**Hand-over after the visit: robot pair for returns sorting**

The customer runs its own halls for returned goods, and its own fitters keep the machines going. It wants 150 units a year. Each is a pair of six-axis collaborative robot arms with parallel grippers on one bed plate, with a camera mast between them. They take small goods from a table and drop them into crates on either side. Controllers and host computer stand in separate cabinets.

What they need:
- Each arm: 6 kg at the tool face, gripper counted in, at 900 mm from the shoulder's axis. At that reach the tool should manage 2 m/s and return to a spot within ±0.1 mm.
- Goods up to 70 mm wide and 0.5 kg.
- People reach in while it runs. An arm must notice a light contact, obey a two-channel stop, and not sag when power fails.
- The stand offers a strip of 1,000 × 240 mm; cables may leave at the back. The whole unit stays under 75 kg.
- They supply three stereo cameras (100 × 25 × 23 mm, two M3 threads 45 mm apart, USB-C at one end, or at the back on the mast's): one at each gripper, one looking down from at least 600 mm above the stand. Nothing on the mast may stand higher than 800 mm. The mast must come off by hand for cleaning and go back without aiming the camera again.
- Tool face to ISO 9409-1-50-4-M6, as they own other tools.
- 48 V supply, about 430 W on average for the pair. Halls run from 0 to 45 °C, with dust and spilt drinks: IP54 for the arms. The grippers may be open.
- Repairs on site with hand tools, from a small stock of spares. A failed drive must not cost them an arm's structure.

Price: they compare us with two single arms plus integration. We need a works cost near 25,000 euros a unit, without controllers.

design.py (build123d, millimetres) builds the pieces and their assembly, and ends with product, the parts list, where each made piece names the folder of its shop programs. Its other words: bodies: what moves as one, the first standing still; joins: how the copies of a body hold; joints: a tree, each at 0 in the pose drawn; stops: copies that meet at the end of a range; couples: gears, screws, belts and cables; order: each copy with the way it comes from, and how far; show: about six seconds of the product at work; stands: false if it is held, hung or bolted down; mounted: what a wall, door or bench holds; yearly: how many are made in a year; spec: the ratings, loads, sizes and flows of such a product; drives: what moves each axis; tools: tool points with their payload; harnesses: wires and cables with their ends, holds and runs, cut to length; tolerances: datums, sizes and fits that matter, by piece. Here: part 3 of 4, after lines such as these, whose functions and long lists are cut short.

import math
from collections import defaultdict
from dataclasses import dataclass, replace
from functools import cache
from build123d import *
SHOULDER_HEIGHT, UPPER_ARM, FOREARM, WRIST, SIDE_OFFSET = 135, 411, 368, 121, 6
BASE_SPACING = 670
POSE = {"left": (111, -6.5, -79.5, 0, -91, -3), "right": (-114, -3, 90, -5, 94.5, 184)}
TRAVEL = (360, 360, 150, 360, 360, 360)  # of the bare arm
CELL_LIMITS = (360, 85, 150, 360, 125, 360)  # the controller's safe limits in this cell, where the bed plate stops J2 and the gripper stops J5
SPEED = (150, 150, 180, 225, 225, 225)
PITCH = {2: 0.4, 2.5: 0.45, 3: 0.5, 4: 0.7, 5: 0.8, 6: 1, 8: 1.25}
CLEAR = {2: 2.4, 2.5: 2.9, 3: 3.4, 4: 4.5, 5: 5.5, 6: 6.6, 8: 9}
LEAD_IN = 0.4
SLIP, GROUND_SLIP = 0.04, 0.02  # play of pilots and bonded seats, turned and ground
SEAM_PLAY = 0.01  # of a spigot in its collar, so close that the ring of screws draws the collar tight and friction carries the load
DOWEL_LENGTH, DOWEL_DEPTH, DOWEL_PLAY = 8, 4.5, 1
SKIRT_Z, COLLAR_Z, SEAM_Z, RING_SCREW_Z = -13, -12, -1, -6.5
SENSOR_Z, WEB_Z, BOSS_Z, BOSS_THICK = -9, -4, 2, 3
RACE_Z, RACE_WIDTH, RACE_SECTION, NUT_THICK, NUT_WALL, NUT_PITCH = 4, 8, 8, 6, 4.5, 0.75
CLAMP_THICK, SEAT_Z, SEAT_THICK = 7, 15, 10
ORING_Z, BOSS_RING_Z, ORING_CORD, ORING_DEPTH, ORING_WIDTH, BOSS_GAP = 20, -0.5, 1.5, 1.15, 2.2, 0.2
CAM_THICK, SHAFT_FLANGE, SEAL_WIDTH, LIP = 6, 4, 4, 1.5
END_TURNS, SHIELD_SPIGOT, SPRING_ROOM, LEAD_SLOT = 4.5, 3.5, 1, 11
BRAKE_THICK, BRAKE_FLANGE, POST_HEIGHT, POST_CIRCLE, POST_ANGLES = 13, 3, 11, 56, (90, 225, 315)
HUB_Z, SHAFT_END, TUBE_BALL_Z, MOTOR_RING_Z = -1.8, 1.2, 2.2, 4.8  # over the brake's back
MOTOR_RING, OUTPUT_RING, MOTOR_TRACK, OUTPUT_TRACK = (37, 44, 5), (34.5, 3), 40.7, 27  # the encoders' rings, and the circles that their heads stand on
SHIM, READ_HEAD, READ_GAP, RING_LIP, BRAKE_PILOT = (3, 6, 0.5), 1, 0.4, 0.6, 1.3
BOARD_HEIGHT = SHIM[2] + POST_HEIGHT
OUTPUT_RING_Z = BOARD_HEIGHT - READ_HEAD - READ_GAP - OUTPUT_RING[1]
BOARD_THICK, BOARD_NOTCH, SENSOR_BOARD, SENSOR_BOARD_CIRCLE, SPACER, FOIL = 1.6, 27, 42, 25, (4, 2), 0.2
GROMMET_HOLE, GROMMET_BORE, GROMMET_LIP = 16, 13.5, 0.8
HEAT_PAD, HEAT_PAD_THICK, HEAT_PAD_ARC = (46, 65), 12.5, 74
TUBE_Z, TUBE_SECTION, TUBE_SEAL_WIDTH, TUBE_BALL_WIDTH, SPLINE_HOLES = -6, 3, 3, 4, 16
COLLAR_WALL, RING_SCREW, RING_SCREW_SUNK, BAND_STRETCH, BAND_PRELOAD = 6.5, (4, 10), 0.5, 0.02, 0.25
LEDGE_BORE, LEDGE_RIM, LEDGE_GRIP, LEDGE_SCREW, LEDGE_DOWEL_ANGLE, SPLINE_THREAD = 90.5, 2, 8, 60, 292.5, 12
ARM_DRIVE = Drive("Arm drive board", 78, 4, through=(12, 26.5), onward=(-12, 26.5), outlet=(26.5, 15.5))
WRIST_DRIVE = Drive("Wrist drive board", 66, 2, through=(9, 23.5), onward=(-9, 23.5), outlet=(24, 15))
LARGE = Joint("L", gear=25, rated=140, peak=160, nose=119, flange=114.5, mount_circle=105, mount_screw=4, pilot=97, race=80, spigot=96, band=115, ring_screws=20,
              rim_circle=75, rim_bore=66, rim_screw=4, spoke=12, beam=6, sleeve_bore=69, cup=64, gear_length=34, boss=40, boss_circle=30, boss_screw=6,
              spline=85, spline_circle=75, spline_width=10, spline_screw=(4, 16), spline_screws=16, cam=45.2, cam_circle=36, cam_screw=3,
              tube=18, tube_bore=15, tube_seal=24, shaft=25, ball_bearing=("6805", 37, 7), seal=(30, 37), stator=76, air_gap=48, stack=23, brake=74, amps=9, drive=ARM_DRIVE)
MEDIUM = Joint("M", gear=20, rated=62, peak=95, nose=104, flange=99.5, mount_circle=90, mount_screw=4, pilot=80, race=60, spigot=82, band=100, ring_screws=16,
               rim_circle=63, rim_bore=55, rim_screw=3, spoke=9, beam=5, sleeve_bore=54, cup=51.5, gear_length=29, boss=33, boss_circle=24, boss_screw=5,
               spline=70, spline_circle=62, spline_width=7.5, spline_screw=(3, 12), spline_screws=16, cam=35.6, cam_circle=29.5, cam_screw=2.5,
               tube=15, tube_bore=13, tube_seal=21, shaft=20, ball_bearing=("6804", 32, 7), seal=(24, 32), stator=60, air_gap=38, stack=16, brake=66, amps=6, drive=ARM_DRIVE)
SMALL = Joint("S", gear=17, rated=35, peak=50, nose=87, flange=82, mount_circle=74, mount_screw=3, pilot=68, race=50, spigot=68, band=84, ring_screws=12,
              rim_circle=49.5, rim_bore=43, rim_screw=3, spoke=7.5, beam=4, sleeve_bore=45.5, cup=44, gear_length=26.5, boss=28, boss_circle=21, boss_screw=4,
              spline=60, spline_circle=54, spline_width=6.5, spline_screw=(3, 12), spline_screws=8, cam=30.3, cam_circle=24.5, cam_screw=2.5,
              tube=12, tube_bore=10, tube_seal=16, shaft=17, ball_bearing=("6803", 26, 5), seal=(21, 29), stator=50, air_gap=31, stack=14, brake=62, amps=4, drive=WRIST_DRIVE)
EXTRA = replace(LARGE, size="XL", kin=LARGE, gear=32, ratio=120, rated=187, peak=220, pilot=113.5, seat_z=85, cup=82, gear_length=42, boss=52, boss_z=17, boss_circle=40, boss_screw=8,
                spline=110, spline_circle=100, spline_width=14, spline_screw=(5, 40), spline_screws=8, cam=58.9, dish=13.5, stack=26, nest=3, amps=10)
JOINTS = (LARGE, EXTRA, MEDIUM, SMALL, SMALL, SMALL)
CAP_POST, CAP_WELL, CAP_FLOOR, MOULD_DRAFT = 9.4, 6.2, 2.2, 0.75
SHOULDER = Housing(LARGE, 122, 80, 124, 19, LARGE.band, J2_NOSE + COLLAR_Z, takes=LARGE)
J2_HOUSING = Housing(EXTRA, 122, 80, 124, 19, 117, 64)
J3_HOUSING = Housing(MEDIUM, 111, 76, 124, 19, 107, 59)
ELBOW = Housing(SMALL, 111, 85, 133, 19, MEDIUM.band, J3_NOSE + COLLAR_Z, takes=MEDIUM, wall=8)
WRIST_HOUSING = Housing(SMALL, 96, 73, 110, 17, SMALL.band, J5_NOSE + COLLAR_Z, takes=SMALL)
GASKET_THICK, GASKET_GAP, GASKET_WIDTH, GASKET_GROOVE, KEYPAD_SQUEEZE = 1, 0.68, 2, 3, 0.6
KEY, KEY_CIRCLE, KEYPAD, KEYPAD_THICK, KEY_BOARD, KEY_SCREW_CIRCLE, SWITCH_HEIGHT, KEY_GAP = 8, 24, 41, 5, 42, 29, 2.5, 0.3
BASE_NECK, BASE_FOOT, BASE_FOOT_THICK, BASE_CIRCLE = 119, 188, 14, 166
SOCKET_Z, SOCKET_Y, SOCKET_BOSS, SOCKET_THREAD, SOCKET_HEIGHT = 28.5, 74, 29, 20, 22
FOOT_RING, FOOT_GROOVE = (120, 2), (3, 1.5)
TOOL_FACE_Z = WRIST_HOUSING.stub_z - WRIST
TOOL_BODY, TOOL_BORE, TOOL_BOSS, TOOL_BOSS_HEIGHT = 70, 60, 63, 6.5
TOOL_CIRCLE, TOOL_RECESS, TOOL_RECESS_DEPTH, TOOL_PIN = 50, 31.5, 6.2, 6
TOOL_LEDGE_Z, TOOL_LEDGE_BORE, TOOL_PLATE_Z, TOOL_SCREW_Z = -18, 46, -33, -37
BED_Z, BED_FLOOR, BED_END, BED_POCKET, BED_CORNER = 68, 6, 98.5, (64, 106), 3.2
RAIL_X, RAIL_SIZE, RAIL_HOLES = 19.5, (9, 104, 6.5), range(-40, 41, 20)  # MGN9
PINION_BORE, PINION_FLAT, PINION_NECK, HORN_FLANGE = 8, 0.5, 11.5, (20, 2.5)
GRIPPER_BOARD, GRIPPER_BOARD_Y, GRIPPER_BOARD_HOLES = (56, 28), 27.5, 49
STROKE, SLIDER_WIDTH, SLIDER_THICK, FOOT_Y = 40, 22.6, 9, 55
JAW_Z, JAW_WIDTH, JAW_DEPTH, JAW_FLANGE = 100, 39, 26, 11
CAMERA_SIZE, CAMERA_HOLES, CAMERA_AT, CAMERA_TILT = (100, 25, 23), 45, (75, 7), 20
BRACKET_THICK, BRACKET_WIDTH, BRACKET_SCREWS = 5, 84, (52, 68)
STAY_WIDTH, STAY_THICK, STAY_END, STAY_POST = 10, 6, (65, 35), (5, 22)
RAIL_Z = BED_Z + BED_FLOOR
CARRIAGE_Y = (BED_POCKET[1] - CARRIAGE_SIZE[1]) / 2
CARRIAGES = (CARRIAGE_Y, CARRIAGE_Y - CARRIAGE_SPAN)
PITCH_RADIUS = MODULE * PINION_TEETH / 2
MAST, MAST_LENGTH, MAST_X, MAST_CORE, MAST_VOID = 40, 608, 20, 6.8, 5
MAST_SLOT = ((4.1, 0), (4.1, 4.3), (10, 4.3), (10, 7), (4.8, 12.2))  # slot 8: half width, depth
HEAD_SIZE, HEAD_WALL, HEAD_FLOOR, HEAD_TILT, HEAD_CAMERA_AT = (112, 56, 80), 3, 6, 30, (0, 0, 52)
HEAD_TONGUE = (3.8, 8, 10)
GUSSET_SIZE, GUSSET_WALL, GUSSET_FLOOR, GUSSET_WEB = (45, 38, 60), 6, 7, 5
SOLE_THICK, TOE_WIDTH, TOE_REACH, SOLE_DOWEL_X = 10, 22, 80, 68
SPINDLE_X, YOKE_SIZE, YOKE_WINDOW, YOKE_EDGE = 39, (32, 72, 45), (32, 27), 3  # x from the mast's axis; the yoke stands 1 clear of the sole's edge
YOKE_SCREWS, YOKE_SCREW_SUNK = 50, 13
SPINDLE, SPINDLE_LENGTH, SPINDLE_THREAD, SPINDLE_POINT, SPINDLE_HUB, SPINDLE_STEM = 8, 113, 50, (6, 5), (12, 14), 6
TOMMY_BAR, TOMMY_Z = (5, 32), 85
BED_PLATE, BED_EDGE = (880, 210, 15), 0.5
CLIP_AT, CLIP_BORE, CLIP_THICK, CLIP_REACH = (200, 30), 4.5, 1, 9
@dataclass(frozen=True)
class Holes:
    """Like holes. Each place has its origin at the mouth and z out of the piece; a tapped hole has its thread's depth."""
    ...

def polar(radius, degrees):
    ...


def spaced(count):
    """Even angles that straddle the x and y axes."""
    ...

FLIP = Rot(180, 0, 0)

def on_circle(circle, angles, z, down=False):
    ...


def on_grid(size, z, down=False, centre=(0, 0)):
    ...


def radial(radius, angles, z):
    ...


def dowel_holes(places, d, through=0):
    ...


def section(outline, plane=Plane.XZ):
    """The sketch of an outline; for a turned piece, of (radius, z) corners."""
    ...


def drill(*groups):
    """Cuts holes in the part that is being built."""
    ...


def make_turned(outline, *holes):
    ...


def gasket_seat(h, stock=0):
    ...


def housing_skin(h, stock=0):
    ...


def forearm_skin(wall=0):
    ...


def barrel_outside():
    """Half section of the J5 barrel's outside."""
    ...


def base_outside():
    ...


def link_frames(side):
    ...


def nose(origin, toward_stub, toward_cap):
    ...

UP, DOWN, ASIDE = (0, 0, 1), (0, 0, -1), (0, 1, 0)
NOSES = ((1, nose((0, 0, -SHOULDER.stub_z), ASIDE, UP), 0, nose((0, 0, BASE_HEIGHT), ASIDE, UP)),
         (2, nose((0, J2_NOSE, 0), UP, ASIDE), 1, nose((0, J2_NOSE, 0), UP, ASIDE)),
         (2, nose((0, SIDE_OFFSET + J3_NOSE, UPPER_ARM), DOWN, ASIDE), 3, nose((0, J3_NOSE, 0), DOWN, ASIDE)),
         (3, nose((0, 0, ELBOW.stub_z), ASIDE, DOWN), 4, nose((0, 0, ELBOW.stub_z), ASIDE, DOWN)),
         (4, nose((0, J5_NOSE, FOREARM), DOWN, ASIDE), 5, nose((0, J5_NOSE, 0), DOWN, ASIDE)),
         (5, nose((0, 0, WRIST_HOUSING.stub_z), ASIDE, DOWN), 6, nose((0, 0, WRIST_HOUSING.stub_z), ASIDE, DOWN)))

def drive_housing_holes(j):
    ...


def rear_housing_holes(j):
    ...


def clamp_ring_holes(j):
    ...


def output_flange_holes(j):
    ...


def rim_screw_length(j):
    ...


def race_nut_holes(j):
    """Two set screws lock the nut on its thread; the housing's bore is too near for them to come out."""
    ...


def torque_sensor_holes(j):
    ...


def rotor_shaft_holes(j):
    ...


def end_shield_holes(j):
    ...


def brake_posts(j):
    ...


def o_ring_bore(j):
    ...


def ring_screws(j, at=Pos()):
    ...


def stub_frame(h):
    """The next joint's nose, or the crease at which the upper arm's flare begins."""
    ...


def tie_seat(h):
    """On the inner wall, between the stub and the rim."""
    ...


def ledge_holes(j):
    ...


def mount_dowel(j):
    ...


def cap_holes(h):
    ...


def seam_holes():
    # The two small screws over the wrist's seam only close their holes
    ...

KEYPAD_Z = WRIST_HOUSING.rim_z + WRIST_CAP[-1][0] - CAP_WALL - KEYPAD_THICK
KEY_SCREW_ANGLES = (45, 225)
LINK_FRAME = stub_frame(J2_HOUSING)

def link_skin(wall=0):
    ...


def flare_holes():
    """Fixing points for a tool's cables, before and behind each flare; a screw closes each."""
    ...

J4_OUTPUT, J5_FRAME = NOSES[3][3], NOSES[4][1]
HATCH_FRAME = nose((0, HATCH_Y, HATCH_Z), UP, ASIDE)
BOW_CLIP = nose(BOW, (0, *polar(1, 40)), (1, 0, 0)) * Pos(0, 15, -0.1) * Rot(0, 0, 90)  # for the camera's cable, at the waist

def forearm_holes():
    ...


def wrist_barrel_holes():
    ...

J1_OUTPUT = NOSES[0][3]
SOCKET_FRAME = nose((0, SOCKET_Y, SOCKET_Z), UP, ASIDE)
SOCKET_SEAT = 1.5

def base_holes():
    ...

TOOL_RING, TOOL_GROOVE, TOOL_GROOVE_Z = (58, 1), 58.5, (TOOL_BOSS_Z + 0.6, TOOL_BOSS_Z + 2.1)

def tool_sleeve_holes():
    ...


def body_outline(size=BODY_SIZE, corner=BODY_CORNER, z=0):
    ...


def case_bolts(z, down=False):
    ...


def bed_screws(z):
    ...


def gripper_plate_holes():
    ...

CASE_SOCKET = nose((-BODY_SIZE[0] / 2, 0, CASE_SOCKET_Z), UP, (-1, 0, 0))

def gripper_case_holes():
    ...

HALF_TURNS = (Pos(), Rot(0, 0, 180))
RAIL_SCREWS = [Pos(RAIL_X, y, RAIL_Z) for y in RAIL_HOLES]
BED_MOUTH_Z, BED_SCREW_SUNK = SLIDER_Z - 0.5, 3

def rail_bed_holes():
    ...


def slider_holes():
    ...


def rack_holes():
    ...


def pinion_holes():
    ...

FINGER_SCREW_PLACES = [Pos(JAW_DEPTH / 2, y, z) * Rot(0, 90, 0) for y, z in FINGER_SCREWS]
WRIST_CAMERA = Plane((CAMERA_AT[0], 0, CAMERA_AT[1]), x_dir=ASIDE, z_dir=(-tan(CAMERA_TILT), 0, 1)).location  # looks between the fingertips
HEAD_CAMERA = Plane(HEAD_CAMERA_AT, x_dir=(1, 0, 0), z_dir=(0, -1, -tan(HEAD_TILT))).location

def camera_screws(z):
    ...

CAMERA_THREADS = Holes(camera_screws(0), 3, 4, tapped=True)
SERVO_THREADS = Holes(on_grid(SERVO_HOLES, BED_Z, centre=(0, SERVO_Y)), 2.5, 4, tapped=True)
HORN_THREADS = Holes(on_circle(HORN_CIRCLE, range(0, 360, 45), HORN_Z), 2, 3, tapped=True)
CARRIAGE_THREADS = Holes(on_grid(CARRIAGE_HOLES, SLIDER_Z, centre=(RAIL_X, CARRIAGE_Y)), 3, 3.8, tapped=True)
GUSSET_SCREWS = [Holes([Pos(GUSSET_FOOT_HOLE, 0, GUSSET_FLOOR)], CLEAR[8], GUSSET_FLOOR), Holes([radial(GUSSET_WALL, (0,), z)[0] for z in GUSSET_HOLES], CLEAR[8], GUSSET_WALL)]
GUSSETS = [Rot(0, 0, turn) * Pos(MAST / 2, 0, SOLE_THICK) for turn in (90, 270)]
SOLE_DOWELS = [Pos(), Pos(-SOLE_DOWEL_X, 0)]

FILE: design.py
def yoke_section():
    with BuildSketch(Plane.YZ) as outline:
        Rectangle(*YOKE_SIZE[1:], align=(Align.CENTER, Align.MIN))
        fillet(outline.vertices().group_by(Axis.Y)[-1], YOKE_EDGE)
        RectangleRounded(YOKE_WINDOW[0], 2 * YOKE_WINDOW[1], 9, mode=Mode.SUBTRACT)
    return outline.sketch


def yoke_holes():
    top = YOKE_SIZE[2]
    return [Holes(on_circle(YOKE_SCREWS, (90, 270), top), CLEAR[8], top, counterbore=(14.5, YOKE_SCREW_SUNK)), Holes([Pos(0, 0, top)], SPINDLE, top - YOKE_WINDOW[1], tapped=True)]


def make_clamp_yoke():
    """Bolted to the bed plate, astride the sole's toe."""
    with BuildPart() as yoke:
        extrude(yoke_section(), YOKE_SIZE[0] / 2, both=True)
        drill(*yoke_holes())
    return yoke.part


def spindle_outline():
    (point, length), (hub, high), r = SPINDLE_POINT, SPINDLE_HUB, SPINDLE / 2
    below, above = TOMMY_Z - high / 2, TOMMY_Z + high / 2
    return [(0, 0), (point / 2, 0, LEAD_IN), (point / 2, length - 1), (r, length), (r, below), (hub / 2, below, 1), (hub / 2, above, 1),
            (SPINDLE_STEM / 2, above), (SPINDLE_STEM / 2, SPINDLE_LENGTH, 1), (0, SPINDLE_LENGTH)]


TOMMY_HOLE = dowel_holes(radial(SPINDLE_HUB[0] / 2, (0,), TOMMY_Z), TOMMY_BAR[0], SPINDLE_HUB[0])


def make_clamp_spindle():
    """1.5 N m at its bar press with some 950 N, and the sole then stays down under a push of 50 N at the camera."""
    return make_turned(spindle_outline(), TOMMY_HOLE)


SLOT_NUT_THREAD = Holes([Pos()], 8, 7, tapped=True)


def make_slot_nut():
    with BuildPart() as nut:
        extrude(section([(-7, 0), (7, 0), (7, -4), (5, -7), (-5, -7), (-7, -4)], Plane.YZ), 11, both=True)
        drill(SLOT_NUT_THREAD)
    return nut.part


def make_camera_head():
    w, d, h = HEAD_SIZE
    with BuildPart() as head:
        Box(w, d, h, align=(Align.CENTER, Align.CENTER, Align.MIN))
        fillet(head.edges().filter_by(Axis.Y), 3)
        with Locations((0, -HEAD_WALL, HEAD_FLOOR)):
            Box(w - 2 * HEAD_WALL, d, h - HEAD_FLOOR - HEAD_WALL, align=(Align.CENTER, Align.CENTER, Align.MIN), mode=Mode.SUBTRACT)
        with BuildSketch(Plane(HEAD_CAMERA)):  # two posts carry the camera, tilted at the table
            with GridLocations(CAMERA_HOLES, 0, 2, 1):
                Rectangle(13, 14)
        extrude(amount=-d)
        Box(w, d, h, align=(Align.CENTER, Align.CENTER, Align.MIN), mode=Mode.INTERSECT)
        with GridLocations(MAST - HEAD_TONGUE[0], 0, 2, 1):  # two tongues in the mast's slots keep its aim
            Box(*HEAD_TONGUE, align=(Align.CENTER, Align.CENTER, Align.MAX))
        drill(Holes([HEAD_CAMERA * p for p in camera_screws(-d)], CLEAR[3], d, counterbore=(7, d - BRACKET_THICK)),
              Holes([HEAD_CAMERA], 18, d), Holes([Pos(0, 0, h)], CLEAR[8], h))
    return head.part


BASES = [Pos(side * BASE_SPACING / 2, 0, BED_PLATE[2]) for side in (-1, 1)]
MAST_FOOT = Pos(MAST_X, 0, BED_PLATE[2])
MAST_CLAMP = MAST_FOOT * Pos(-SPINDLE_X, 0, 0)
CLIPS = [Pos(side * CLIP_AT[0], CLIP_AT[1], BED_PLATE[2]) * Rot(0, 0, -90 * side) for side in (-1, 1)]
CLIP_EYE = (0, CLIP_REACH, CLIP_BORE / 2 + CLIP_THICK)


def make_cable_clip():
    with BuildPart() as clip:
        with BuildSketch(Plane.YZ):
            with Locations((-5, 0)):
                Rectangle(CLIP_REACH + 5, CLIP_THICK, align=Align.MIN)
            with Locations(CLIP_EYE[1:]):
                Circle(CLIP_BORE / 2 + CLIP_THICK)
                Circle(CLIP_BORE / 2, mode=Mode.SUBTRACT)
        extrude(amount=5, both=True)
        drill(Holes([Pos(0, 0, CLIP_THICK)], CLEAR[4], CLIP_THICK))
    return clip.part


def bed_plate_holes():
    length, width, thick = BED_PLATE
    return [Holes([base * p for base in BASES for p in on_circle(BASE_CIRCLE, spaced(4), 0)] + [MAST_CLAMP * p for p in on_circle(YOKE_SCREWS, (90, 270), 0)], 8, thick, tapped=True),
            Holes(CLIPS, 4, 8.2, tapped=True, blind=True),
            Holes([base * p for base in BASES for p in on_circle(BASE_CIRCLE, (0, 180), 0)] + [MAST_FOOT * p for p in SOLE_DOWELS], 5, 7, reamed=True, blind=True),
            Holes([base * p for base in BASES for p in on_grid((length - BASE_SPACING - 36, width - 36), 0)], 11, thick, countersink=11 + 2 * BED_EDGE)]  # M10 bolts into the stand


def make_bed_plate():
    with BuildPart() as plate:
        extrude(body_outline(BED_PLATE, 10), BED_PLATE[2])
        chamfer(plate.edges().group_by(Axis.Z)[-1], BED_EDGE)
        drill(*bed_plate_holes())
    return plate.part


# ======== Pieces
def made(folder, material, finish, threads=()):
    return {"folder": folder, "material": material, "finish": finish, "threads": list(threads)}


def bought(what, finish, grams, *holes, threads=(), **more):
    return {"bought": what, "finish": finish, "grams": grams, "threads": [*threads, *tapped(*holes)], **more}


def thread(male, d, pitch, start, end):
    return {"male": male, "d": d, "pitch": pitch, "from": list(start), "to": list(end)}


def tapped(*groups):
    return [thread(False, h.d, h.pitch, point(p), point(p, (0, 0, -h.depth))) for h in groups if h.tapped for p in h.places]


def point(frame, at=(0, 0, 0)):
    return [round(v, 4) for v in (frame * Pos(*at)).position]

def way(frame, along=UP):
    return [round(v, 7) for v in (frame * Pos(*along)).position - frame.position]


CAST, BAR, STEEL, PLASTIC = "aluminium A356", "aluminium 6061-T6", "alloy steel 42CrMo4", "PC-ABS"  # the castings are used as cast, at under 15 MPa; the steel comes quenched and tempered
WHITE, GREY, BLACK = "#f0f0f4 paint", "#85888f paint", "#17171a plastic"
SERVO = "bus servo gear motor Dynamixel XM430-W350-R, 12 V, 4.1 N m and 2.3 A at stall, 46 rpm, absolute encoder, RS-485"
GUIDE = f"profile rail guide MGN9, {RAIL_SIZE[1]} long, with two MGN9C carriages"
PIECES = {
    "Bed plate": made("bed_plate", BAR, "aluminium"),
    "Base": made("base", CAST, GREY),
    "Shoulder housing": made("shoulder_housing", CAST, WHITE),
    "Upper arm": made("upper_arm", CAST, WHITE),
    "Elbow housing": made("elbow_housing", CAST, WHITE),
    "Forearm": made("forearm", CAST, WHITE),
    "J5 barrel": made("j5_barrel", BAR, WHITE),
    "Wrist housing": made("wrist_housing", CAST, WHITE),
    "Tool sleeve": made("tool_sleeve", BAR, "aluminium"),
    "Tool flange": made("tool_flange", BAR, "aluminium"),
    **{name: made(name.lower().replace(" ", "_"), PLASTIC, "#f0f0f4 plastic")
       for name in ("Shoulder cap", "J2 cap", "Elbow cap", "Wrist cap", "Forearm hatch")},
    **{name: made(name.lower().replace(" ", "_"), "foam", "#d9dadf plastic") for name in ("Shoulder gasket", "Elbow gasket", "Wrist gasket", "Hatch gasket")},
    "Keypad": made("keypad", "silicone", "#c9cbd0 plastic"),
    **{name: made(name.lower().replace(" ", "_"), "FR4", "green plastic") for name in (ARM_DRIVE.name, WRIST_DRIVE.name, "Sensor board", "Tool board", "Key board", "Gripper board")},
    "Gripper plate": made("gripper_plate", BAR, "#1b1b1e paint"),
    "Gripper case": made("gripper_case", "aluminium 6063-T6", "#77787a paint"),
    "Rail bed": made("rail_bed", BAR, "#1b1b1e paint"),
    "Slider": made("slider", BAR, "#1b1b1e paint"),
    "Rack": made("rack", "brass C360", "brass"),
    "Pinion": made("pinion", "steel C45", "blackened steel"),
    "Pinion shaft": made("pinion_shaft", "steel C45", "blackened steel"),
    "Jaw": made("jaw", BAR, "#1b1b1e paint"),
    "Finger": made("finger", "PA12", "#242427 plastic"),
    "Camera bracket": made("camera_bracket", "PA12", BLACK),
    "Cable stay": made("cable_stay", "PA12", BLACK),
    "Mast": made("mast", "aluminium 6063-T6", "aluminium"),
    "Mast gusset": made("mast_gusset", "aluminium 6063-T6", "#35363a paint"),
    "Mast sole": made("mast_sole", "mild steel S235", "blackened steel"),
    "Clamp yoke": made("clamp_yoke", "mild steel S235", "#1b1b1e paint"),
    "Clamp spindle": made("clamp_spindle", "steel C45", "blackened steel", [thread(True, SPINDLE, PITCH[SPINDLE], (0, 0, SPINDLE_POINT[1]), (0, 0, SPINDLE_THREAD))]),
    "Camera head": made("camera_head", "PA12", BLACK),
    "Grommet": bought(f"rubber grommet for a {GROMMET_HOLE} mm hole in {BOARD_THICK} mm, bore {GROMMET_BORE}", "black rubber", 0.4, material="rubber"),
    "Heat pad": bought("thermal pad, soft silicone, 6 W/mK, self-adhesive, cut to shape", "#8fa0b4 plastic", 4, material="silicone"),
    "Board post": bought(f"hex spacer M2.5 x {POST_HEIGHT}, male-female", "brass", 1.4, Holes([Pos(0, 0, POST_HEIGHT)], 2.5, 5.5, tapped=True),
                         threads=[thread(True, 2.5, PITCH[2.5], (0, 0, 0), (0, 0, -5))]),
    "Encoder shim": bought(f"shim ring DIN 988 {SHIM[0]} x {SHIM[1]}, 0.1 to 1 thick, chosen at assembly", "steel", 0.1),
    "Tie mount": bought("cable tie mount, nylon, to be bonded", "#e8e6dc plastic", 0.2, material="PA6"),
    "Board spacer": bought(f"tinned solder-on spacer 2.2 x {SPACER[0]} x {SPACER[1]}", "brass", 0.15),
    "Motor encoder ring": bought(f"magnetic encoder ring {MOTOR_RING[0]} x {MOTOR_RING[1]}, 32 pole pairs, on a steel back", "blackened steel", 10),
    "Foot O-ring": {"bought": "ORING {}x{}".format(*FOOT_RING)},
    "Tool O-ring": {"bought": "ORING {}x{}".format(*TOOL_RING)},
    "Base socket": bought("M23 panel socket with leads, 19 pins (18 and a leading earth pin), 8 A a pin, M20 x 1.5, IP67", "nickel", 62, threads=[thread(True, SOCKET_THREAD, 1.5, (0, 0, 0), (0, 0, -10))]),
    "M8 socket": bought("M8 panel socket, 8 pins, with leads, M10 x 0.75, IP67", "nickel", 6, threads=[thread(True, 10, 0.75, (0, 0, 0), (0, 0, -4))]),
    **{f"Dowel {d}x{DOWEL_LENGTH}": {"bought": f"ISO2338 {d}x{DOWEL_LENGTH}"} for d in (3, 4)},
    "Base dowel": {"bought": "ISO2338 5x12"},
    "Tool dowel": {"bought": "ISO2338 6x10"},
    "Gripper servo": bought(SERVO, BLACK, 76, SERVO_THREADS),
    "Servo horn": bought(SERVO, "aluminium", 6, HORN_THREADS),
    "Guide rail": bought(GUIDE, "steel", 40),
    "Guide carriage": bought(GUIDE, "steel", 16, CARRIAGE_THREADS),
    "Wrist camera": bought("stereo depth camera 5 V 2 W, USB-C at one end", BLACK, 72, CAMERA_THREADS),
    "Mast camera": bought("stereo depth camera 5 V 2 W, USB-C at the back", BLACK, 72, CAMERA_THREADS),
    "Cable clip": bought(f"P-clip for a {CLIP_BORE} mm cable, nylon", BLACK, 0.5, material="PA6"),
    "Slot nut": bought("T-slot nut M8, slot 8", "zinc steel", 12, SLOT_NUT_THREAD),
    "Tommy bar": {"bought": "ISO2338 {}x{}".format(*TOMMY_BAR), "finish": "blackened steel"},
}
# What J2 takes from the large joint; some of it stands further back, behind its longer gear
SET_BACK = ("Rotor shaft", "Wave spring", "Brake", "Brake disc", "Encoder hub")
SHARED = (*SET_BACK, "Clamp ring", "Race nut", "Seam band", "Gauge foil", "Output encoder ring", "Tube seal", "Shaft seal",
          *[f"{kind} bearing {side} ring" for kind in ("Output", "Rotor", "Tube") for side in ("inner", "outer")])


def size_of(piece, j):
    return j.kin if j.kin and piece in SHARED else j


# Motor torque and brake torque in N m, then grams of gear set, output bearing, motor and brake; motors and brakes are typical of their size
for j, torque, holds, (gear_g, race_g, motor_g, brake_g) in ((LARGE, 1.8, 2.5, (420, 110, 690, 360)), (EXTRA, 2, 2.5, (890, 110, 760, 360)),
                                                             (MEDIUM, 0.8, 1.2, (280, 90, 340, 280)), (SMALL, 0.45, 0.6, (150, 80, 210, 240))):
    gear_set = f"strain wave gear set CSG-{j.gear}-{j.ratio}, size {j.gear}, {j.ratio}:1, hollow" + ", with a dished wave generator" * bool(j.dish)
    race = f"crossed roller bearing RA{j.race}08 UU, {j.race} x {j.race_outside} x {RACE_WIDTH}"
    motor = f"frameless brushless motor {j.stator} x {j.stack}, 48 V, {torque} N m rated, {3 * torque:.2g} N m peak"
    brake = f"spring-applied brake 48 V, {holds} N m, hollow"
    tube_bearing = f"thin-section ball bearing {j.tube} x {j.tube_seat} x {TUBE_BALL_WIDTH}, sealed"
    nut = (0, 0, RACE_Z + RACE_WIDTH), (0, 0, RACE_Z + RACE_WIDTH + NUT_THICK)
    cup_share, cam_share = (0.11, 0.4) if j.dish else (0.18, 0.33)  # of the gear set's mass
    PIECES |= {f"{name} {j.size}": made(f"{name} {j.size}".lower().replace(" ", "_"), *spec, threads=threads) for name, *spec, threads in (
        ("Drive housing", BAR, "aluminium", []), ("Clamp ring", STEEL, "blackened steel", []), ("End shield", BAR, "aluminium", []), ("Encoder hub", BAR, "aluminium", []),
        ("Output flange", STEEL, "blackened steel", [thread(True, j.race, NUT_PITCH, *nut)]), ("Race nut", STEEL, "blackened steel", [thread(False, j.race, NUT_PITCH, *nut)]),
        ("Torque sensor", STEEL, "steel", []), ("Rotor shaft", STEEL, "blackened steel", []), ("Centre tube", "stainless steel 304", "chrome", []),
        ("Seam band", "rubber NBR", "#85888f plastic", [])) if size_of(name, j) is j}
    PIECES |= {f"{name} {j.size}": spec for name, spec in {
        "Circular spline": bought(gear_set, "steel", round(0.49 * gear_g)),
        "Flexspline": bought(gear_set, "steel", round(cup_share * gear_g)),
        "Wave generator": bought(gear_set, "steel", round(cam_share * gear_g)),
        "Output bearing inner ring": bought(race, "steel", race_g / 2),
        "Output bearing outer ring": bought(race, "steel", race_g / 2),
        "Rotor bearing inner ring": {"bought": f"BEARING {j.ball_bearing[0]}"},
        "Rotor bearing outer ring": {"bought": f"BEARING {j.ball_bearing[0]}"},
        "Stator": bought(motor, "copper", round(0.7 * motor_g)),
        "Rotor": bought(motor, "blackened steel", round(0.3 * motor_g)),
        "Brake": bought(brake, "zinc steel", round(0.94 * brake_g), brake_posts(j)),
        "Brake disc": bought(brake, "#6b5a45 plastic", round(0.06 * brake_g)),
        "Tube bearing inner ring": bought(tube_bearing, "steel", 1.5),
        "Tube bearing outer ring": bought(tube_bearing, "steel", 2),
        "Output encoder ring": bought(f"magnetic nonius encoder ring {j.tube} x {OUTPUT_RING[0]}, 32 and 31 pole pairs, 19 bits, on a steel hub with a shoulder", "blackened steel", 14),
        "Tube seal": bought(f"radial shaft seal {j.tube} x {j.tube_seal} x {TUBE_SEAL_WIDTH} NBR", "black rubber", 1, material="rubber NBR"),
        "Shaft seal": bought(f"radial shaft seal {j.seal[0]} x {j.seal[1]} x {SEAL_WIDTH} NBR", "black rubber", 3, material="rubber NBR"),
        "Wave spring": bought(f"wave spring for a {j.ball_bearing[1]} bearing, free height 2, {6 * j.shaft} N at {SPRING_ROOM}", "spring steel", 1),  # preloads the rotor's two bearings
        "O-ring": {"bought": f"ORING {o_ring_bore(j)}x{ORING_CORD}"},
        "Boss O-ring": {"bought": f"ORING {j.boss}x{ORING_CORD}"},
        "Gauge foil": bought(f"strain gauge full bridge on one foil, with leads, 8 grids, 1 kohm, {j.rim_bore} across", "#c9822b plastic", 0.5)}.items() if size_of(name, j) is j}
PIECES["Bearing housing XL"] = made("bearing_housing_xl", BAR, "aluminium")


def fits(*seats, faces=()):
    """Seats are diameter, place and band. Faces, by a diameter on them and their place, are those that the encoders' gaps depend on."""
    return {"features": [{"at": [d / 2, 0, z], "size": band} for d, z, band in seats] + [{"at": [d / 2, 0, z], "place": 0.05} for d, z in faces]}


TOLERANCES = {f"{name} {j.size}": spec for j in (LARGE, EXTRA, MEDIUM, SMALL) for name, spec in {
    "Torque sensor": fits((j.sensor - SLIP, WEB_Z - 2, "h7"), (j.tube, WEB_Z, "H7"), faces=[(j.tube - 0.7, TUBE_Z)]),
    "Output flange": fits((j.sensor, WEB_Z - 2, "H7"), (j.race, RACE_Z + 2, "h6"), (j.spigot - SEAM_PLAY, RING_SCREW_Z, "js6"), faces=[(j.race + 3, RACE_Z)]),
    "Drive housing": fits((j.spline - SLIP, j.gear_z + 2, "h7"), (j.ball_bearing[1], j.ball_z + 2, "H7"), (j.stator, j.stack_z + 2, "H7"), (LEDGE_BORE - SLIP, j.seat_z + 2, "h7"),
                          faces=[(j.spline_circle + 7, j.gear_z), (j.ball_bearing[1] - LIP, j.ball_z), (j.shield_circle, j.shield_z)]) if j.on_ledge else
                     fits((j.race_outside, CLAMP_THICK + 2, "H7"), (j.spline, j.gear_z - 2, "H7"), (j.ball_bearing[1], j.ball_z + 2, "H7"),
                          (j.stator, j.stack_z + 2, "H7"), (j.pilot - SLIP, SEAT_Z + 2, "h7"),
                          faces=[(j.race_shoulder + 2, RACE_Z + RACE_WIDTH), (j.ball_bearing[1] - LIP, j.ball_z), (j.shield_circle, j.shield_z)]),
    "Rotor shaft": fits((j.shaft, j.ball_z + 2, [0, 0.009]), (j.shaft - GROUND_SLIP, j.rear_ball_z + 2, "js5"), (j.cam_pilot - GROUND_SLIP, j.cam_z - 1, "h7"),
                        (j.tube_seal, j.cam_z - 1, "H8"), faces=[(j.tube + 2, j.encoder_z + SHAFT_END)]),
    "Centre tube": fits((j.tube - GROUND_SLIP, j.gear_z, "js6"), faces=[(j.tube - 1.3, j.tube_end)]),
    "Encoder hub": fits((j.shaft, j.encoder_z, "H7"), (j.tube_seat, j.encoder_z + TUBE_BALL_Z + 2, "H6"), faces=[(MOTOR_TRACK, j.encoder_z + MOTOR_RING_Z)]),
    "End shield": fits((j.ball_bearing[1], j.shield_z, "H7"), (j.stator - SLIP, j.shield_z - 1, "h7"), (j.brake_pilot, j.brake_z - 1, "H8"),
                       faces=[(j.stator, j.brake_z)])}.items() if size_of(name, j) is j}
TOLERANCES["Bearing housing XL"] = fits((EXTRA.race_outside, CLAMP_THICK + 2, "H7"), (EXTRA.spline, EXTRA.gear_z - 2, "H7"),
                                        faces=[(EXTRA.race_shoulder + 2, RACE_Z + RACE_WIDTH), (EXTRA.spline_circle, EXTRA.gear_z - EXTRA.spline_width)])
TOLERANCES |= {name: {"features": [{"at": point(at, (j.spigot / 2, 0, RING_SCREW_Z)), "size": "H6"}]} for name, j, at in (
    ("Base", LARGE, J1_OUTPUT), ("Forearm", SMALL, J4_OUTPUT),
    *[(f"{name} housing", h.takes, stub_frame(h)) for name, h in (("Shoulder", SHOULDER), ("Elbow", ELBOW), ("Wrist", WRIST_HOUSING))])}
TOLERANCES["Tool sleeve"] = fits((SMALL.spigot, RING_SCREW_Z, "H6"), (TOOL_BORE, TOOL_SCREW_Z, "H6"))
TOLERANCES["Tool flange"] = fits((TOOL_BORE - SEAM_PLAY, TOOL_SCREW_Z, "js6"))
TOLERANCES["together"] = [[f"Torque sensor {j.size}", f"Output flange {j.size}"] for j in (LARGE, EXTRA, MEDIUM, SMALL)]

# ======== Where each copy stands, what it moves with, and when it is fitted
PLACES, BODIES = defaultdict(list), defaultdict(list, frame=[])
ORDER, JOINS, HINGES, COUPLES, DRIVES, STOPS, TOOLS = [], [], [], [], [], [], []
LINKS = ("base", "shoulder", "upper arm", "elbow", "forearm", "wrist", "tool")
GASKETS = {SHOULDER.barrel: "Shoulder gasket", ELBOW.barrel: "Elbow gasket", WRIST_HOUSING.barrel: "Wrist gasket"}
SCREW_NAMES = {"ISO4762": "Cap screw", "ISO10642": "Countersunk screw", "ISO7380": "Button screw", "ISO4026": "Set screw", "TAPPING": "Tapping screw"}


def place(piece, body, *frames):
    names = [f"{piece}-{len(PLACES[piece]) + k + 1}" for k in range(len(frames))]
    PLACES[piece] += frames
    BODIES[body] += names
    return names


def put(steps, names, frame, along=UP, travel=130):
    steps.append({"put": names, "from": way(frame, along), "travel": travel})
    return names[0]


def fit(steps, piece, body, frame, along=UP, travel=130):
    names = place(piece, body, frame)
    if not steps:
        steps.append({"put": names})
        return names[0]
    return put(steps, names, frame, along, travel)


def fit_group(steps, name, group, frame, along=UP, travel=160):
    ORDER.append({"group": name, "steps": group})
    put(steps, [f"@{name}"], frame, along, travel)


def screw(steps, standard, d, length, body, frame, places, sunk=0, lift=0):
    """With a lift, each screw is brought in from the side, so high over its hole."""
    size = f"{d}x{length}" if standard == "TAPPING" else f"M{d}x{length}"
    locked = standard != "TAPPING" and (standard, d) != ("ISO7380", 3)  # thread lock would crack the covers
    piece = f"{SCREW_NAMES[standard]} {size}" + " with thread lock" * locked
    sunk_head = standard == "ISO10642"  # class 10.9 in zinc flake; in the rings M4 takes 3 N m and M3 1.5 N m, crosswise
    PIECES[piece] = {"bought": f"{standard} {size}" + " 10.9" * sunk_head, "finish": "zinc steel" if sunk_head else "blackened steel"}
    if lift:
        for p in places:
            moves = [way(frame * p, (0, 0, lift)), way(frame, (2 * p.position.X, 2 * p.position.Y, 0))]
            steps.append({"put": place(piece, body, frame * p * Pos(0, 0, -sunk)), "path": moves})
        return
    alike = defaultdict(list)
    for p in places:
        alike[tuple(round(v, 3) + 0 for v in way(p))].append(frame * p * Pos(0, 0, -sunk))
    for frames in alike.values():
        last = put(steps, place(piece, body, *frames), frames[0], UP, length + sunk + 10)
    return last


def press_dowels(steps, holes, into, body, frame, travel=30):
    for p in holes.places:
        JOINS.append([fit(steps, f"Dowel {holes.d}x{DOWEL_LENGTH}", body, frame * p * Pos(0, 0, -DOWEL_LENGTH / 2), UP, travel), into, "press"])


def build_joint(name, j, at, out, housing, output):
    """One joint, built and run in on the bench. at and out are its nose on the housing's link and on the output's."""
    rotor, part = f"{name} rotor", {}

    def sized(piece, body, frame):
        size = size_of(piece, j)
        return f"{piece} {size.size}" if f"{piece} {size.size}" in PIECES else piece, body, frame * Pos(0, 0, (j.cam_z - size.cam_z) * (piece in SET_BACK))

    def add_part(steps, piece, body, frame, along=UP):
        part[piece] = fit(steps, *sized(piece, body, frame), along)

    def add_unit(steps, frame, *parts):
        for piece, body, where in parts:
            part[piece] = place(*sized(piece, body, where))[0]
        put(steps, [part[p[0]] for p in parts], frame)

    def add_board(steps, role, piece, body, frame):
        part[role], part[f"{role} frame"] = fit(steps, piece, body, frame), frame
        JOINS.append([fit(steps, "Grommet", body, frame, UP, 10), part[role], "snap"])

    def add_bearing(kind, z, inner, outer):
        frame = (out if inner is output else at) * Pos(0, 0, z)
        add_unit(drive, at, (f"{kind} bearing inner ring", inner, frame), (f"{kind} bearing outer ring", outer, at * Pos(0, 0, z)))

    front, amplifier, drive = [], [], []
    rim_screws, _, board_screws, _ = torque_sensor_holes(j)
    add_part(front, "Output flange", output, out)
    press_dowels(front, output_flange_holes(j)[1], part["Output flange"], output, out)
    add_part(front, "Boss O-ring", output, out * Pos(0, 0, BOSS_RING_Z))
    add_part(front, "Clamp ring", housing, at)
    add_unit(front, at, ("Output bearing inner ring", output, out), ("Output bearing outer ring", housing, at))
    add_part(front, "Race nut", output, out)
    screw(front, "ISO4026", 3, 4, output, out, race_nut_holes(j).places, NUT_WALL - 4)
    add_part(front, "Torque sensor", output, out, DOWN)
    screw(front, "ISO4762", j.rim_screw, rim_screw_length(j), output, out, rim_screws.places)
    add_part(front, "Centre tube", output, out)
    add_part(front, "Flexspline", output, out)
    screw(front, "ISO4762", j.boss_screw, j.boss_screw_length, output, out, on_circle(j.boss_circle, spaced(8), j.boss_z + BOSS_THICK))
    add_part(front, "Gauge foil", output, out, DOWN)
    add_board(amplifier, "Sensor board", "Sensor board", output, out * Pos(0, 0, SENSOR_Z - SPACER[1]) * FLIP)
    spacers = place("Board spacer", output, *[out * p for p in board_screws.places])
    put(amplifier, spacers, out, UP, 10)
    JOINS.extend([spacer, part["Sensor board"], "solder"] for spacer in spacers)
    fit_group(front, f"{name} amplifier", amplifier, out, DOWN)
    part["sensor screw"] = screw(front, "ISO4762", 2, 6, output, out, board_screws.places, -SPACER[1] - BOARD_THICK)

    add_part(drive, "Drive housing", housing, at)
    if not j.on_ledge:
        add_part(drive, "O-ring", housing, at * Pos(0, 0, ORING_Z))
    add_part(drive, "Shaft seal", housing, at * Pos(0, 0, j.seal_z), DOWN)
    add_part(drive, "Rotor shaft", rotor, at, DOWN)
    add_part(drive, "Tube seal", rotor, at * Pos(0, 0, j.cam_z - TUBE_SEAL_WIDTH), DOWN)
    add_bearing("Rotor", j.ball_z, rotor, housing)
    JOINS.append([part["Rotor bearing inner ring"], part["Rotor shaft"], "glue"])  # like the rear one, so that it doesn't creep on the shaft
    JOINS.append([part["Rotor bearing outer ring"], part["Drive housing"], "glue"])  # bonded against its shoulder, it holds the wave generator's thrust both ways; the rear one floats
    add_part(drive, "Stator", housing, at)
    add_part(drive, "Rotor", rotor, at)
    add_bearing("Rotor", j.rear_ball_z, rotor, housing)
    add_part(drive, "Wave spring", housing, at)
    add_part(drive, "End shield", housing, at)
    add_unit(drive, at, ("Brake", housing, at), ("Brake disc", rotor, at))
    screw(drive, "ISO4762", 3, 12 if j is SMALL else 16, housing, at, end_shield_holes(j)[0].places, -BRAKE_FLANGE)
    add_part(drive, "Encoder hub", rotor, at)
    add_part(drive, "Motor encoder ring", rotor, at * Pos(0, 0, j.encoder_z + MOTOR_RING_Z))
    add_bearing("Tube", j.encoder_z + TUBE_BALL_Z, output, rotor)
    add_part(drive, "Wave generator", rotor, at, DOWN)
    screw(drive, "ISO4762", j.cam_screw, CAM_THICK + SHAFT_FLANGE, rotor, at, rotor_shaft_holes(j)[0].places, -CAM_THICK)
    if j.on_ledge:
        shell, screws = [], rear_housing_holes(j)[0]
        add_part(shell, "Bearing housing", housing, at)
        add_part(shell, "O-ring", housing, at * Pos(0, 0, ORING_Z))
        add_part(shell, "Circular spline", housing, at)
        fit_group(drive, f"{name} spline", shell, at, DOWN)
        screw(drive, "ISO4762", *j.spline_screw, housing, at, screws.places, screws.counterbore[1])
    else:
        add_part(drive, "Circular spline", housing, at, DOWN)
        screw(drive, "ISO4762", *j.spline_screw, housing, at, drive_housing_holes(j)[2].places, -j.spline_width)
    fit_group(drive, f"{name} output", front, at, DOWN)
    screw(drive, "ISO4762", 3, 10, housing, at, clamp_ring_holes(j)[1].places, 3)
    if j.on_ledge:
        screw(drive, "ISO4762", j.mount_screw, 12, housing, at, clamp_ring_holes(j)[0].places, j.mount_screw)
    add_part(drive, "Output encoder ring", output, out * Pos(0, 0, j.encoder_z + OUTPUT_RING_Z))
    shims = place("Encoder shim", housing, *[at * p for p in brake_posts(j).places])
    put(drive, shims, at)
    JOINS.extend([shim, part["Brake"], "glue"] for shim in shims)  # tacked with a drop of cyanoacrylate, as nothing else keeps them over their holes while the posts go in
    put(drive, place("Board post", housing, *[at * p * Pos(0, 0, SHIM[2]) for p in brake_posts(j).places]), at)
    if j.drive is ARM_DRIVE:
        add_part(drive, "Heat pad", housing, at * Pos(0, 0, j.encoder_z) * Rot(0, 0, 270 - HEAT_PAD_ARC / 2))
        JOINS.append([part["Heat pad"], part["Brake"], "glue"])
    add_board(drive, "Drive board", j.drive.name, housing, at * Pos(0, 0, j.board_z))
    part["last"] = screw(drive, "ISO4762", 2.5, 6, housing, at, brake_posts(j).places, -BOARD_HEIGHT - BOARD_THICK)
    JOINS.extend([part[a], part[b], "glue"] for a, b in (
        ("Stator", "Drive housing"), ("Rotor", "Rotor shaft"), ("Rotor bearing inner ring", "Rotor shaft"), ("Encoder hub", "Rotor shaft"), ("Motor encoder ring", "Encoder hub"),
        ("Tube bearing outer ring", "Encoder hub"), ("Centre tube", "Torque sensor"), ("Output encoder ring", "Centre tube"), ("Gauge foil", "Torque sensor")))
    JOINS.extend([part[a], part[b], "press"] for a, b in (("Shaft seal", "Drive housing"), ("Tube seal", "Rotor shaft")))
    return part | {"steps": drive, "at": at, "out": out, "housing": housing, "output": output, "name": name, "joint": j}


def build_arm(side, base):
    frames, links = link_frames(side), ["frame"] + [f"{side} {link}" for link in LINKS[1:]]
    joints = []
    for k, (j, (housed, at, driven, out)) in enumerate(zip(JOINTS, NOSES)):
        name, q = f"{side} J{k + 1}", POSE[side][k]
        joints.append(part := build_joint(name, j, frames[housed] * at, frames[driven] * out, links[housed], links[driven]))
        line = {"type": "hinge", "at": point(part["at"], (0, 0, RACE_Z + RACE_WIDTH / 2)), "axis": way(frames[k + 1], ASIDE if k in (1, 2, 4) else UP)}
        HINGES.append({"name": name, "on": links[k], "moves": links[k + 1], "range": [-TRAVEL[k] - q, TRAVEL[k] - q], **line})
        HINGES.append({"name": f"{name} rotor", "on": links[housed], "moves": f"{name} rotor", **line, "at": point(part["at"], (0, 0, j.stack_z))})
        COUPLES.append({"follows": f"{name} rotor", "drive": name, "ratio": j.ratio if housed > driven else -j.ratio, "between": [part["Wave generator"], part["Flexspline"]], "unit": True})
        DRIVES.append({"joint": name, "by": [part["Stator"], part["Rotor"]], "rated": j.rated, "peak": j.peak, "speed": SPEED[k], "brake": True,
                       "cell_limits": [-CELL_LIMITS[k] - q, CELL_LIMITS[k] - q]})

    def house(steps, part, piece, tied=None):
        """The joint goes into its housing from the nose, onto a dowel that sets its zero. Wires that come twisting through a stub are tied above it."""
        j = part["joint"]
        if piece:
            part["shell"] = fit(steps, piece, part["housing"], part["at"])
        press_dowels(steps, mount_dowel(j), part["shell"], part["housing"], part["at"], j.seat_z + 15)
        fit_group(steps, part["name"], part["steps"], part["at"], DOWN)
        if j.on_ledge:
            screw(steps, "ISO4762", j.spline_screw[0], LEDGE_SCREW, part["housing"], part["at"], ledge_holes(j).places)
        else:
            screw(steps, "ISO4762", j.mount_screw, 20, part["housing"], part["at"], clamp_ring_holes(j)[0].places, j.mount_screw)
        if tied:
            part["tie frame"] = part["at"] * tie_seat(tied)
            part["tie"] = fit(steps, "Tie mount", part["housing"], part["tie frame"], ASIDE, 30)
            JOINS.append([part["tie"], part["shell"], "glue"])
        return steps

    def close_seam(part, steps=ORDER):
        screw(steps, "ISO10642", *RING_SCREW, part["output"], part["out"], ring_screws(part["joint"]).places)
        part["band"], = place(f"Seam band {size_of('Seam band', part['joint']).size}", part["output"], part["out"])
        steps.append({"put": [part["band"]], "in_place": "opened"})  # a closed ring, stretched over the housing onto the seam

    j1, j2, j3, j4, j5, j6 = joints
    arm = {"joints": joints, "frames": frames, "links": links}
    dowels = place("Base dowel", "frame", *[base * p for p in on_circle(BASE_CIRCLE, (0, 180), -7)])
    put(ORDER, dowels, base)
    JOINS.extend([dowel, "Bed plate-1", "press"] for dowel in dowels)
    foot = []
    arm["base"] = fit(foot, "Base", "frame", base)
    arm["socket"] = fit(foot, "Base socket", "frame", base * SOCKET_FRAME * Pos(0, 0, -SOCKET_SEAT))
    arm["earth"] = screw(foot, "ISO4762", 4, 8, "frame", base, base_holes()[2].places, -0.8)
    fit_group(foot, f"{side} shoulder", house([], j1, "Shoulder housing", SHOULDER), j1["at"])
    close_seam(j1, foot)
    fit(foot, "Foot O-ring", "frame", base * Pos(0, 0, FOOT_GROOVE[1] / 2), DOWN, 20)
    fit_group(ORDER, f"{side} base", foot, base)
    screw(ORDER, "ISO4762", 8, 25, "frame", base, base_holes()[0].places, base_holes()[0].counterbore[1], lift=45)
    upper_arm = house([], j2, "Upper arm")
    j3["shell"] = j2["shell"]
    house(upper_arm, j3, None)
    screw(upper_arm, "ISO7380", 3, 6, links[2], j2["at"], flare_holes().places, flare_holes().counterbore[1])
    fit_group(ORDER, f"{side} upper arm", upper_arm, j2["at"])
    close_seam(j2)
    fit_group(ORDER, f"{side} elbow", house([], j4, "Elbow housing", ELBOW), j3["at"], DOWN)
    close_seam(j3)
    forearm = []
    arm["forearm"] = fit(forearm, "Forearm", links[4], frames[4])
    j5["shell"] = fit(forearm, "J5 barrel", links[4], j5["at"], DOWN)
    screw(forearm, "ISO4762", 3, 16, links[4], j5["at"], wrist_barrel_holes()[1].places, wrist_barrel_holes()[1].counterbore[1])
    fit_group(ORDER, f"{side} forearm", house(forearm, j5, None), j4["at"], DOWN, 60)
    close_seam(j4)
    fit_group(ORDER, f"{side} wrist", house([], j6, "Wrist housing", WRIST_HOUSING), j5["at"], DOWN, 60)
    close_seam(j5)
    screw(ORDER, "ISO7380", 3, 3, links[5], j6["at"], seam_holes().places, seam_holes().counterbore[1])
    tool, out = [], j6["out"] * Rot(0, 0, -90)  # the sockets face away from the table
    arm["sleeve frame"] = out
    _, flange_screws, sockets, board_screws = tool_sleeve_holes()
    arm["sleeve"] = fit(tool, "Tool sleeve", links[6], out)
    arm["tool board"] = fit(tool, "Tool board", links[6], out * Pos(0, 0, TOOL_LEDGE_Z) * FLIP)
    screw(tool, "ISO4762", 2.5, 6, links[6], out, board_screws.places, -BOARD_THICK)
    arm["tool sockets"] = [fit(tool, "M8 socket", links[6], out * p * Pos(0, 0, -sockets.counterbore[1])) for p in sockets.places]
    fit_group(ORDER, f"{side} tool end", tool, out, DOWN, 60)
    close_seam(j6)
    flange = []
    arm["flange"] = fit(flange, "Tool flange", links[6], j6["out"])
    fit(flange, "Tool O-ring", links[6], out * Pos(0, 0, sum(TOOL_GROOVE_Z) / 2), UP, 20)
    fit_group(ORDER, f"{side} tool flange", flange, out, DOWN, 40)
    screw(ORDER, "ISO10642", 3, 10, links[6], out, flange_screws.places)
    TOOLS.append({"on": arm["flange"], "at": point(out, (0, 0, TOOL_FACE_Z)), "payload_kg": 6})

    keys, keypad = [], j6["at"] * Pos(0, 0, KEYPAD_Z)
    fit(keys, "Wrist cap", links[5], j6["at"])
    fit(keys, "Keypad", links[5], keypad, DOWN)
    arm["key board"] = fit(keys, "Key board", links[5], keypad * Pos(0, 0, -BOARD_THICK), DOWN)
    screw(keys, "TAPPING", 2.2, 6.5, links[5], keypad, on_circle(KEY_SCREW_CIRCLE, KEY_SCREW_ANGLES, -BOARD_THICK, True))
    for part, h, piece in ((j1, SHOULDER, "Shoulder cap"), (j2, J2_HOUSING, "J2 cap"), (j3, J3_HOUSING, "Elbow cap"), (j4, ELBOW, "Elbow cap"), (j6, WRIST_HOUSING, None)):
        gasket = fit(ORDER, GASKETS[h.barrel], part["housing"], part["at"] * gasket_seat(h).location, UP, 50)
        JOINS.append([gasket, part["shell"], "glue"])  # self-adhesive, so that it stays on the slanted rim when the cap is off
        if piece:
            fit(ORDER, piece, part["housing"], part["at"] * Pos(0, 0, ELBOW.rim_z - J3_HOUSING.rim_z if h is ELBOW else 0), UP, 70)
        else:
            fit_group(ORDER, f"{side} wrist cap", keys, part["at"], UP, 70)
        screw(ORDER, "ISO7380", 3, 8, part["housing"], part["at"], cap_holes(h).places, -CAP_FLOOR, lift=70 if h is SHOULDER else 0)
    JOINS.append([fit(ORDER, "Hatch gasket", links[4], frames[4] * HATCH_FRAME * Pos(0, 0, -GASKET_GAP), UP, 30), arm["forearm"], "glue"])
    fit(ORDER, "Forearm hatch", links[4], frames[4] * HATCH_FRAME, UP, 30)
    screw(ORDER, "ISO7380", 3, 6, links[4], frames[4], forearm_holes()[2].places, -CAP_FLOOR)
    return arm

def build_gripper(side, arm):
    hand, at = arm["links"][6], arm["frames"][6] * Pos(0, 0, WRIST)
    camera = at * WRIST_CAMERA * HALF_TURNS[side == "right"]  # its cable leaves on the side away from the other arm
    flange_screws, _, bracket_screws, *_ = gripper_plate_holes()
    eye, top, body = [], [], []
    arm["bracket"] = fit(eye, "Camera bracket", hand, at)
    arm["camera"] = fit(eye, "Wrist camera", hand, camera)
    screw(eye, "ISO7380", 3, 8, hand, camera, camera_screws(-BRACKET_THICK))
    plate = fit(top, "Gripper plate", hand, at)
    JOINS.append([fit(top, "Tool dowel", hand, at * Pos(0, TOOL_CIRCLE / 2, -5), DOWN), plate, "press"])
    fit_group(top, f"{side} camera", eye, at, DOWN)
    outer, inner = bracket_screws.places[::3 if side == "left" else -3]
    screw(top, "ISO4762", 4, 14, hand, at, [inner], -BRACKET_THICK)
    arm["stay frame"] = at * Pos(outer.position) * Pos(0, 0, -BRACKET_THICK) * HALF_TURNS[side == "right"]
    arm["stay"] = fit(top, "Cable stay", hand, arm["stay frame"], DOWN, 40)
    screw(top, "ISO4762", 4, 20, hand, at, [outer], -BRACKET_THICK - STAY_THICK)
    fit_group(ORDER, f"{side} gripper plate", top, at, UP, 60)
    screw(ORDER, "ISO4762", 6, 10, hand, at, flange_screws.places, flange_screws.counterbore[1])

    drive = f"{side} gripper"
    bed = fit(body, "Rail bed", hand, at)
    servo = place("Gripper servo", hand, at) + place("Servo horn", f"{side} pinion", at)
    put(body, servo, at, DOWN)
    screw(body, "ISO4762", 2.5, 6, hand, at, rail_bed_holes()[1].places, 3)
    fit(body, "Pinion shaft", f"{side} pinion", at)
    screw(body, "ISO4762", 2, 5, f"{side} pinion", at, HORN_THREADS.places[1::2], -HORN_FLANGE[1])
    posts = rail_bed_holes()[-1].places
    put(body, place("Board post", hand, *[at * p for p in posts]), at, DOWN)
    arm["gripper board"] = fit(body, "Gripper board", hand, at * Pos(0, GRIPPER_BOARD_Y, BED_Z - POST_HEIGHT) * FLIP)
    arm["board screw"] = screw(body, "ISO4762", 2.5, 6, hand, at, posts, -POST_HEIGHT - BOARD_THICK)
    case, carriages = [], []
    shell = fit(case, "Gripper case", hand, at)
    for dowels in gripper_case_holes()[2:]:
        press_dowels(case, dowels, shell, hand, at)
    fit_group(body, f"{side} gripper case", case, at, DOWN)
    screw(body, "ISO4762", 4, 12, hand, at, bed_screws(RAIL_Z), BED_SCREW_SUNK)
    arm["gripper socket"] = fit(body, "M8 socket", hand, at * CASE_SOCKET)
    for turn, jaw in zip(HALF_TURNS, (f"{side} jaw A", f"{side} jaw B")):
        guide = place("Guide rail", hand, at * turn) + place("Guide carriage", jaw, *[at * turn * Pos(0, y - CARRIAGE_Y, 0) for y in CARRIAGES])
        put(body, guide, at)
        for places, moved in ((RAIL_SCREWS[:2], []), (RAIL_SCREWS[2:4], guide[2:]), (RAIL_SCREWS[4:], guide[1:])):
            screw(body, "ISO4762", 3, 8, hand, at * turn, places, 3.5 - RAIL_SIZE[2])
            if moved:
                body[-1]["aside"] = {carriage: way(at * turn, (0, -STROKE, 0)) for carriage in moved}
        fit(body, "Slider", jaw, at * turn)
        screw(body, "ISO4762", 3, 8, jaw, at * turn, slider_holes()[0].places, slider_holes()[0].counterbore[1])
        carriages.append((turn, jaw, guide[1]))
    pinion = fit(body, "Pinion", f"{side} pinion", at)
    screw(body, "ISO4026", 4, 4, f"{side} pinion", at, pinion_holes()[0].places, PINION_FLAT)
    HINGES.append({"name": drive, "type": "hinge", "on": hand, "moves": f"{side} pinion", "at": point(at, (0, 0, BED_Z)), "axis": way(at), "range": [GRIP, 0]})
    DRIVES.append({"joint": drive, "by": servo, "rated": 0.8, "peak": 0.8, "speed": 240, "brake": False})  # it bears a fifth of its stall torque for long, and the gripper's board caps its current there
    for turn, jaw, carriage in carriages:
        rack, finger = fit(body, "Rack", jaw, at * turn), []
        screw(body, "ISO10642", 3, 10, jaw, at * turn, rack_holes()[0].places)
        fit(finger, "Jaw", jaw, at * turn)
        fit(finger, "Finger", jaw, at * turn)
        screw(finger, "ISO4762", 3, 20, jaw, at * turn, FINGER_SCREW_PLACES, 3)
        fit_group(body, jaw, finger, at)
        screw(body, "ISO4762", 4, 20, jaw, at * turn, slider_holes()[2].places, -JAW_FLANGE)
        HINGES.append({"name": jaw, "type": "slide", "on": hand, "moves": jaw, "at": point(at * turn, (RAIL_X, CARRIAGE_Y, RAIL_Z + 4)), "axis": way(at * turn, ASIDE), "range": [-STROKE, 0]})
        COUPLES.append({"follows": jaw, "drive": drive, "ratio": math.radians(PITCH_RADIUS), "between": [rack, pinion]})
        STOPS.append({"joint": jaw, "at": 0, "between": [carriage, bed]})
    fit_group(ORDER, drive, body, at, UP, 60)
    screw(ORDER, "ISO4762", 4, 70, hand, at, case_bolts(RAIL_Z), BED_SCREW_SUNK)
    return arm | {"servo": servo[0], "gripper frame": at, "camera frame": camera}


HANDS = {"left": -1, "right": 1}
# Bonded tie mounts for the camera's cable, behind and under the arm. Each has the joint round whose axis it is placed, its link, degrees from the stub on the right arm, and z
CABLE_MOUNTS = {"wrist": (6, 5, 90, 30), "wrist stub": (5, 5, -60, -24), "barrel": (5, 4, -60, 63), "forearm": (4, 4, 90, -52), "elbow": (4, 3, 90, 48), "elbow stub": (3, 3, -90, -24),
                "J2 housing": (2, 2, -80, 55), "shoulder stub": (2, 1, -80, -44), "shoulder": (1, 1, 120, 70), "base": (1, 0, 120, -17.5)}
ARM_MOUNTS = {"upper flare": (135, 210), "lower flare": (90, 105)}  # round the upper arm's own axis


def mount_cable(side, arm):
    joints, frames = arm["joints"], arm["frames"]
    skins = [frames[0] * revolve(base_outside(), Axis.Z), joints[0]["at"] * housing_skin(SHOULDER), joints[1]["at"] * Compound([housing_skin(J2_HOUSING), link_skin()]),
             joints[3]["at"] * housing_skin(ELBOW), frames[4] * Compound([forearm_skin(), J5_FRAME * revolve(barrel_outside(), Axis.Z)]), joints[5]["at"] * housing_skin(WRIST_HOUSING)]
    shells = [arm["base"], *[joints[k]["shell"] for k in (0, 1, 3)], arm["forearm"], joints[5]["shell"]]
    rows = [(name, joints[k - 1]["at" if NOSES[k - 1][0] == link else "out"], link, UP if k > 2 else DOWN, *spot) for name, (k, link, *spot) in CABLE_MOUNTS.items()]
    rows += [(name, joints[1]["at"] * LINK_FRAME, 2, DOWN, *spot) for name, spot in ARM_MOUNTS.items()]
    arm["mounts"] = {}
    for name, about, link, along, angle, z in rows:
        ray = Axis(point(about, (0, 0, z)), way(about, polar(1, 90 + HANDS[side] * angle)))
        seat, normal = max(skins[link].find_intersection_points(ray), key=lambda hit: hit[0].dot(ray.direction))
        frame = nose(seat, way(about, along), normal)
        arm["mounts"][name] = frame, fit(ORDER, "Tie mount", arm["links"][link], frame, UP, 10)
        JOINS.append([arm["mounts"][name][1], joints[4]["shell"] if name == "barrel" else shells[link], "glue"])


def build_mast():
    mast, spindle = [], []
    dowels = place("Base dowel", "frame", *[MAST_FOOT * p * Pos(0, 0, -7) for p in SOLE_DOWELS])
    put(ORDER, dowels, MAST_FOOT)
    JOINS.extend([dowel, "Bed plate-1", "press"] for dowel in dowels)
    fit(mast, "Mast sole", "frame", MAST_FOOT)
    fit(mast, "Mast", "frame", MAST_FOOT * Pos(0, 0, SOLE_THICK))
    nuts = [MAST_FOOT * gusset * p * Pos(0, 0, -GUSSET_WALL - MAST_SLOT[1][1]) for gusset in GUSSETS for p in GUSSET_SCREWS[1].places]
    put(mast, place("Slot nut", "frame", *nuts), Pos(), UP, MAST_LENGTH)
    for gusset in GUSSETS:
        fit(mast, "Mast gusset", "frame", MAST_FOOT * gusset)
        screw(mast, "ISO7380", 8, 16, "frame", MAST_FOOT * gusset, [p for holes in GUSSET_SCREWS[::-1] for p in holes.places])
    fit_group(ORDER, "mast", mast, MAST_FOOT)
    fit(ORDER, "Clamp yoke", "frame", MAST_CLAMP)
    screw(ORDER, "ISO4762", 8, 45, "frame", MAST_CLAMP, yoke_holes()[0].places, YOKE_SCREW_SUNK)
    tip = MAST_CLAMP * Pos(0, 0, SOLE_THICK)
    shank = fit(spindle, "Clamp spindle", "frame", tip)
    JOINS.append([fit(spindle, "Tommy bar", "frame", tip * radial(-TOMMY_BAR[1] / 2, (0,), TOMMY_Z)[0], UP, 40), shank, "press"])
    fit_group(ORDER, "clamp spindle", spindle, tip)
    fit(ORDER, "Camera head", "frame", MAST_TOP)
    screw(ORDER, "ISO7380", 8, 16, "frame", MAST_TOP, [Pos(0, 0, HEAD_FLOOR)])
    fit(ORDER, "Mast camera", "frame", MAST_TOP * HEAD_CAMERA)
    screw(ORDER, "ISO7380", 3, 8, "frame", MAST_TOP * HEAD_CAMERA, camera_screws(-BRACKET_THICK))


GRIP = -math.degrees(STROKE / PITCH_RADIUS)
MAST_TOP = MAST_FOOT * Pos(0, 0, SOLE_THICK + MAST_LENGTH)
fit(ORDER, "Bed plate", "frame", Pos())
build_mast()
ARMS = {side: build_gripper(side, build_arm(side, base)) for side, base in zip(POSE, BASES)}
for (side, arm), clip in zip(ARMS.items(), CLIPS):
    mount_cable(side, arm)
    for spot, body, frame in (("bed", "frame", clip), ("bow", arm["links"][4], arm["frames"][4] * BOW_CLIP)):
        arm[spot] = frame, fit(ORDER, "Cable clip", body, frame, UP, 20)
        screw(ORDER, "ISO4762", 4, 8, body, frame, [Pos(0, 0, CLIP_THICK)])


# ======== Wiring
# +48 V, 20 A, the breaker in the controller's cabinet: through the base socket to the drives of J1 to J3, on four wires and contacts a pole; each drive is fused 12 A
# +48 V, 10 A, fused on the J3 drive: to the drives of J4 to J6, on two wires a pole; each is fused 6.3 A. +48 V, 2 A, fused on the J6 drive: to the tool board
# +5 V and +3.3 V, 0.2 A: made on each drive board, for its controller, its two encoder heads, the sensor board and the key board
# +24 V: made on the tool board; 1 A, fused, at each M8 socket
# Each motor: the drive board's three-phase bridge, by its leads to J3. Each brake: between a high-side and a low-side switch, fused 0.5 A, by its leads to J4
# Each torque sensor: by its leads to the sensor board's amplifier, and through the centre tube to J5. The teaching keys: to J9 of the last drive board
# Stop circuit: the pendant's stop button opens STO1 and STO2 (48 V, with test pulses of 1 ms at most, which each board filters out) in the cabinet.
# On each drive, within 10 ms, STO1 opens the brake's low side and STO2 its high side, and a 35 V clamp empties the coil. The motor holds the arm while the brake
# closes: 60 to 150 ms after the stop STO1 disables the gate driver and STO2 cuts its supply. The controller reads each path back. On the tool board either one cuts +24 V
# Each gripper: +24 V, two outputs (close, open) and one input (gripped) of the first tool socket go to its board, which gives the servo +12 V and RS-485, and caps its current at what 0.8 N m takes.
# The servo has no brake: after a stop only the drag of its 353:1 gear holds the jaws, which is enough for light pieces, but one of 0.5 kg could drop. The pinion still lacks the brake that this needs
# The cameras: 5 V from the host, by USB cables outside the arms. Those to the wrists are active, for their length, and have a heavy power pair
HARNESSES = []
EITHER = "not keyed: the two like sockets carry the same nets, so either will do"
BUS_COLOURS = "orange yellow green violet"
TRUNK_WIRE, TOOL_WIRE = (20, 5), (24, 2)  # gauge, amps
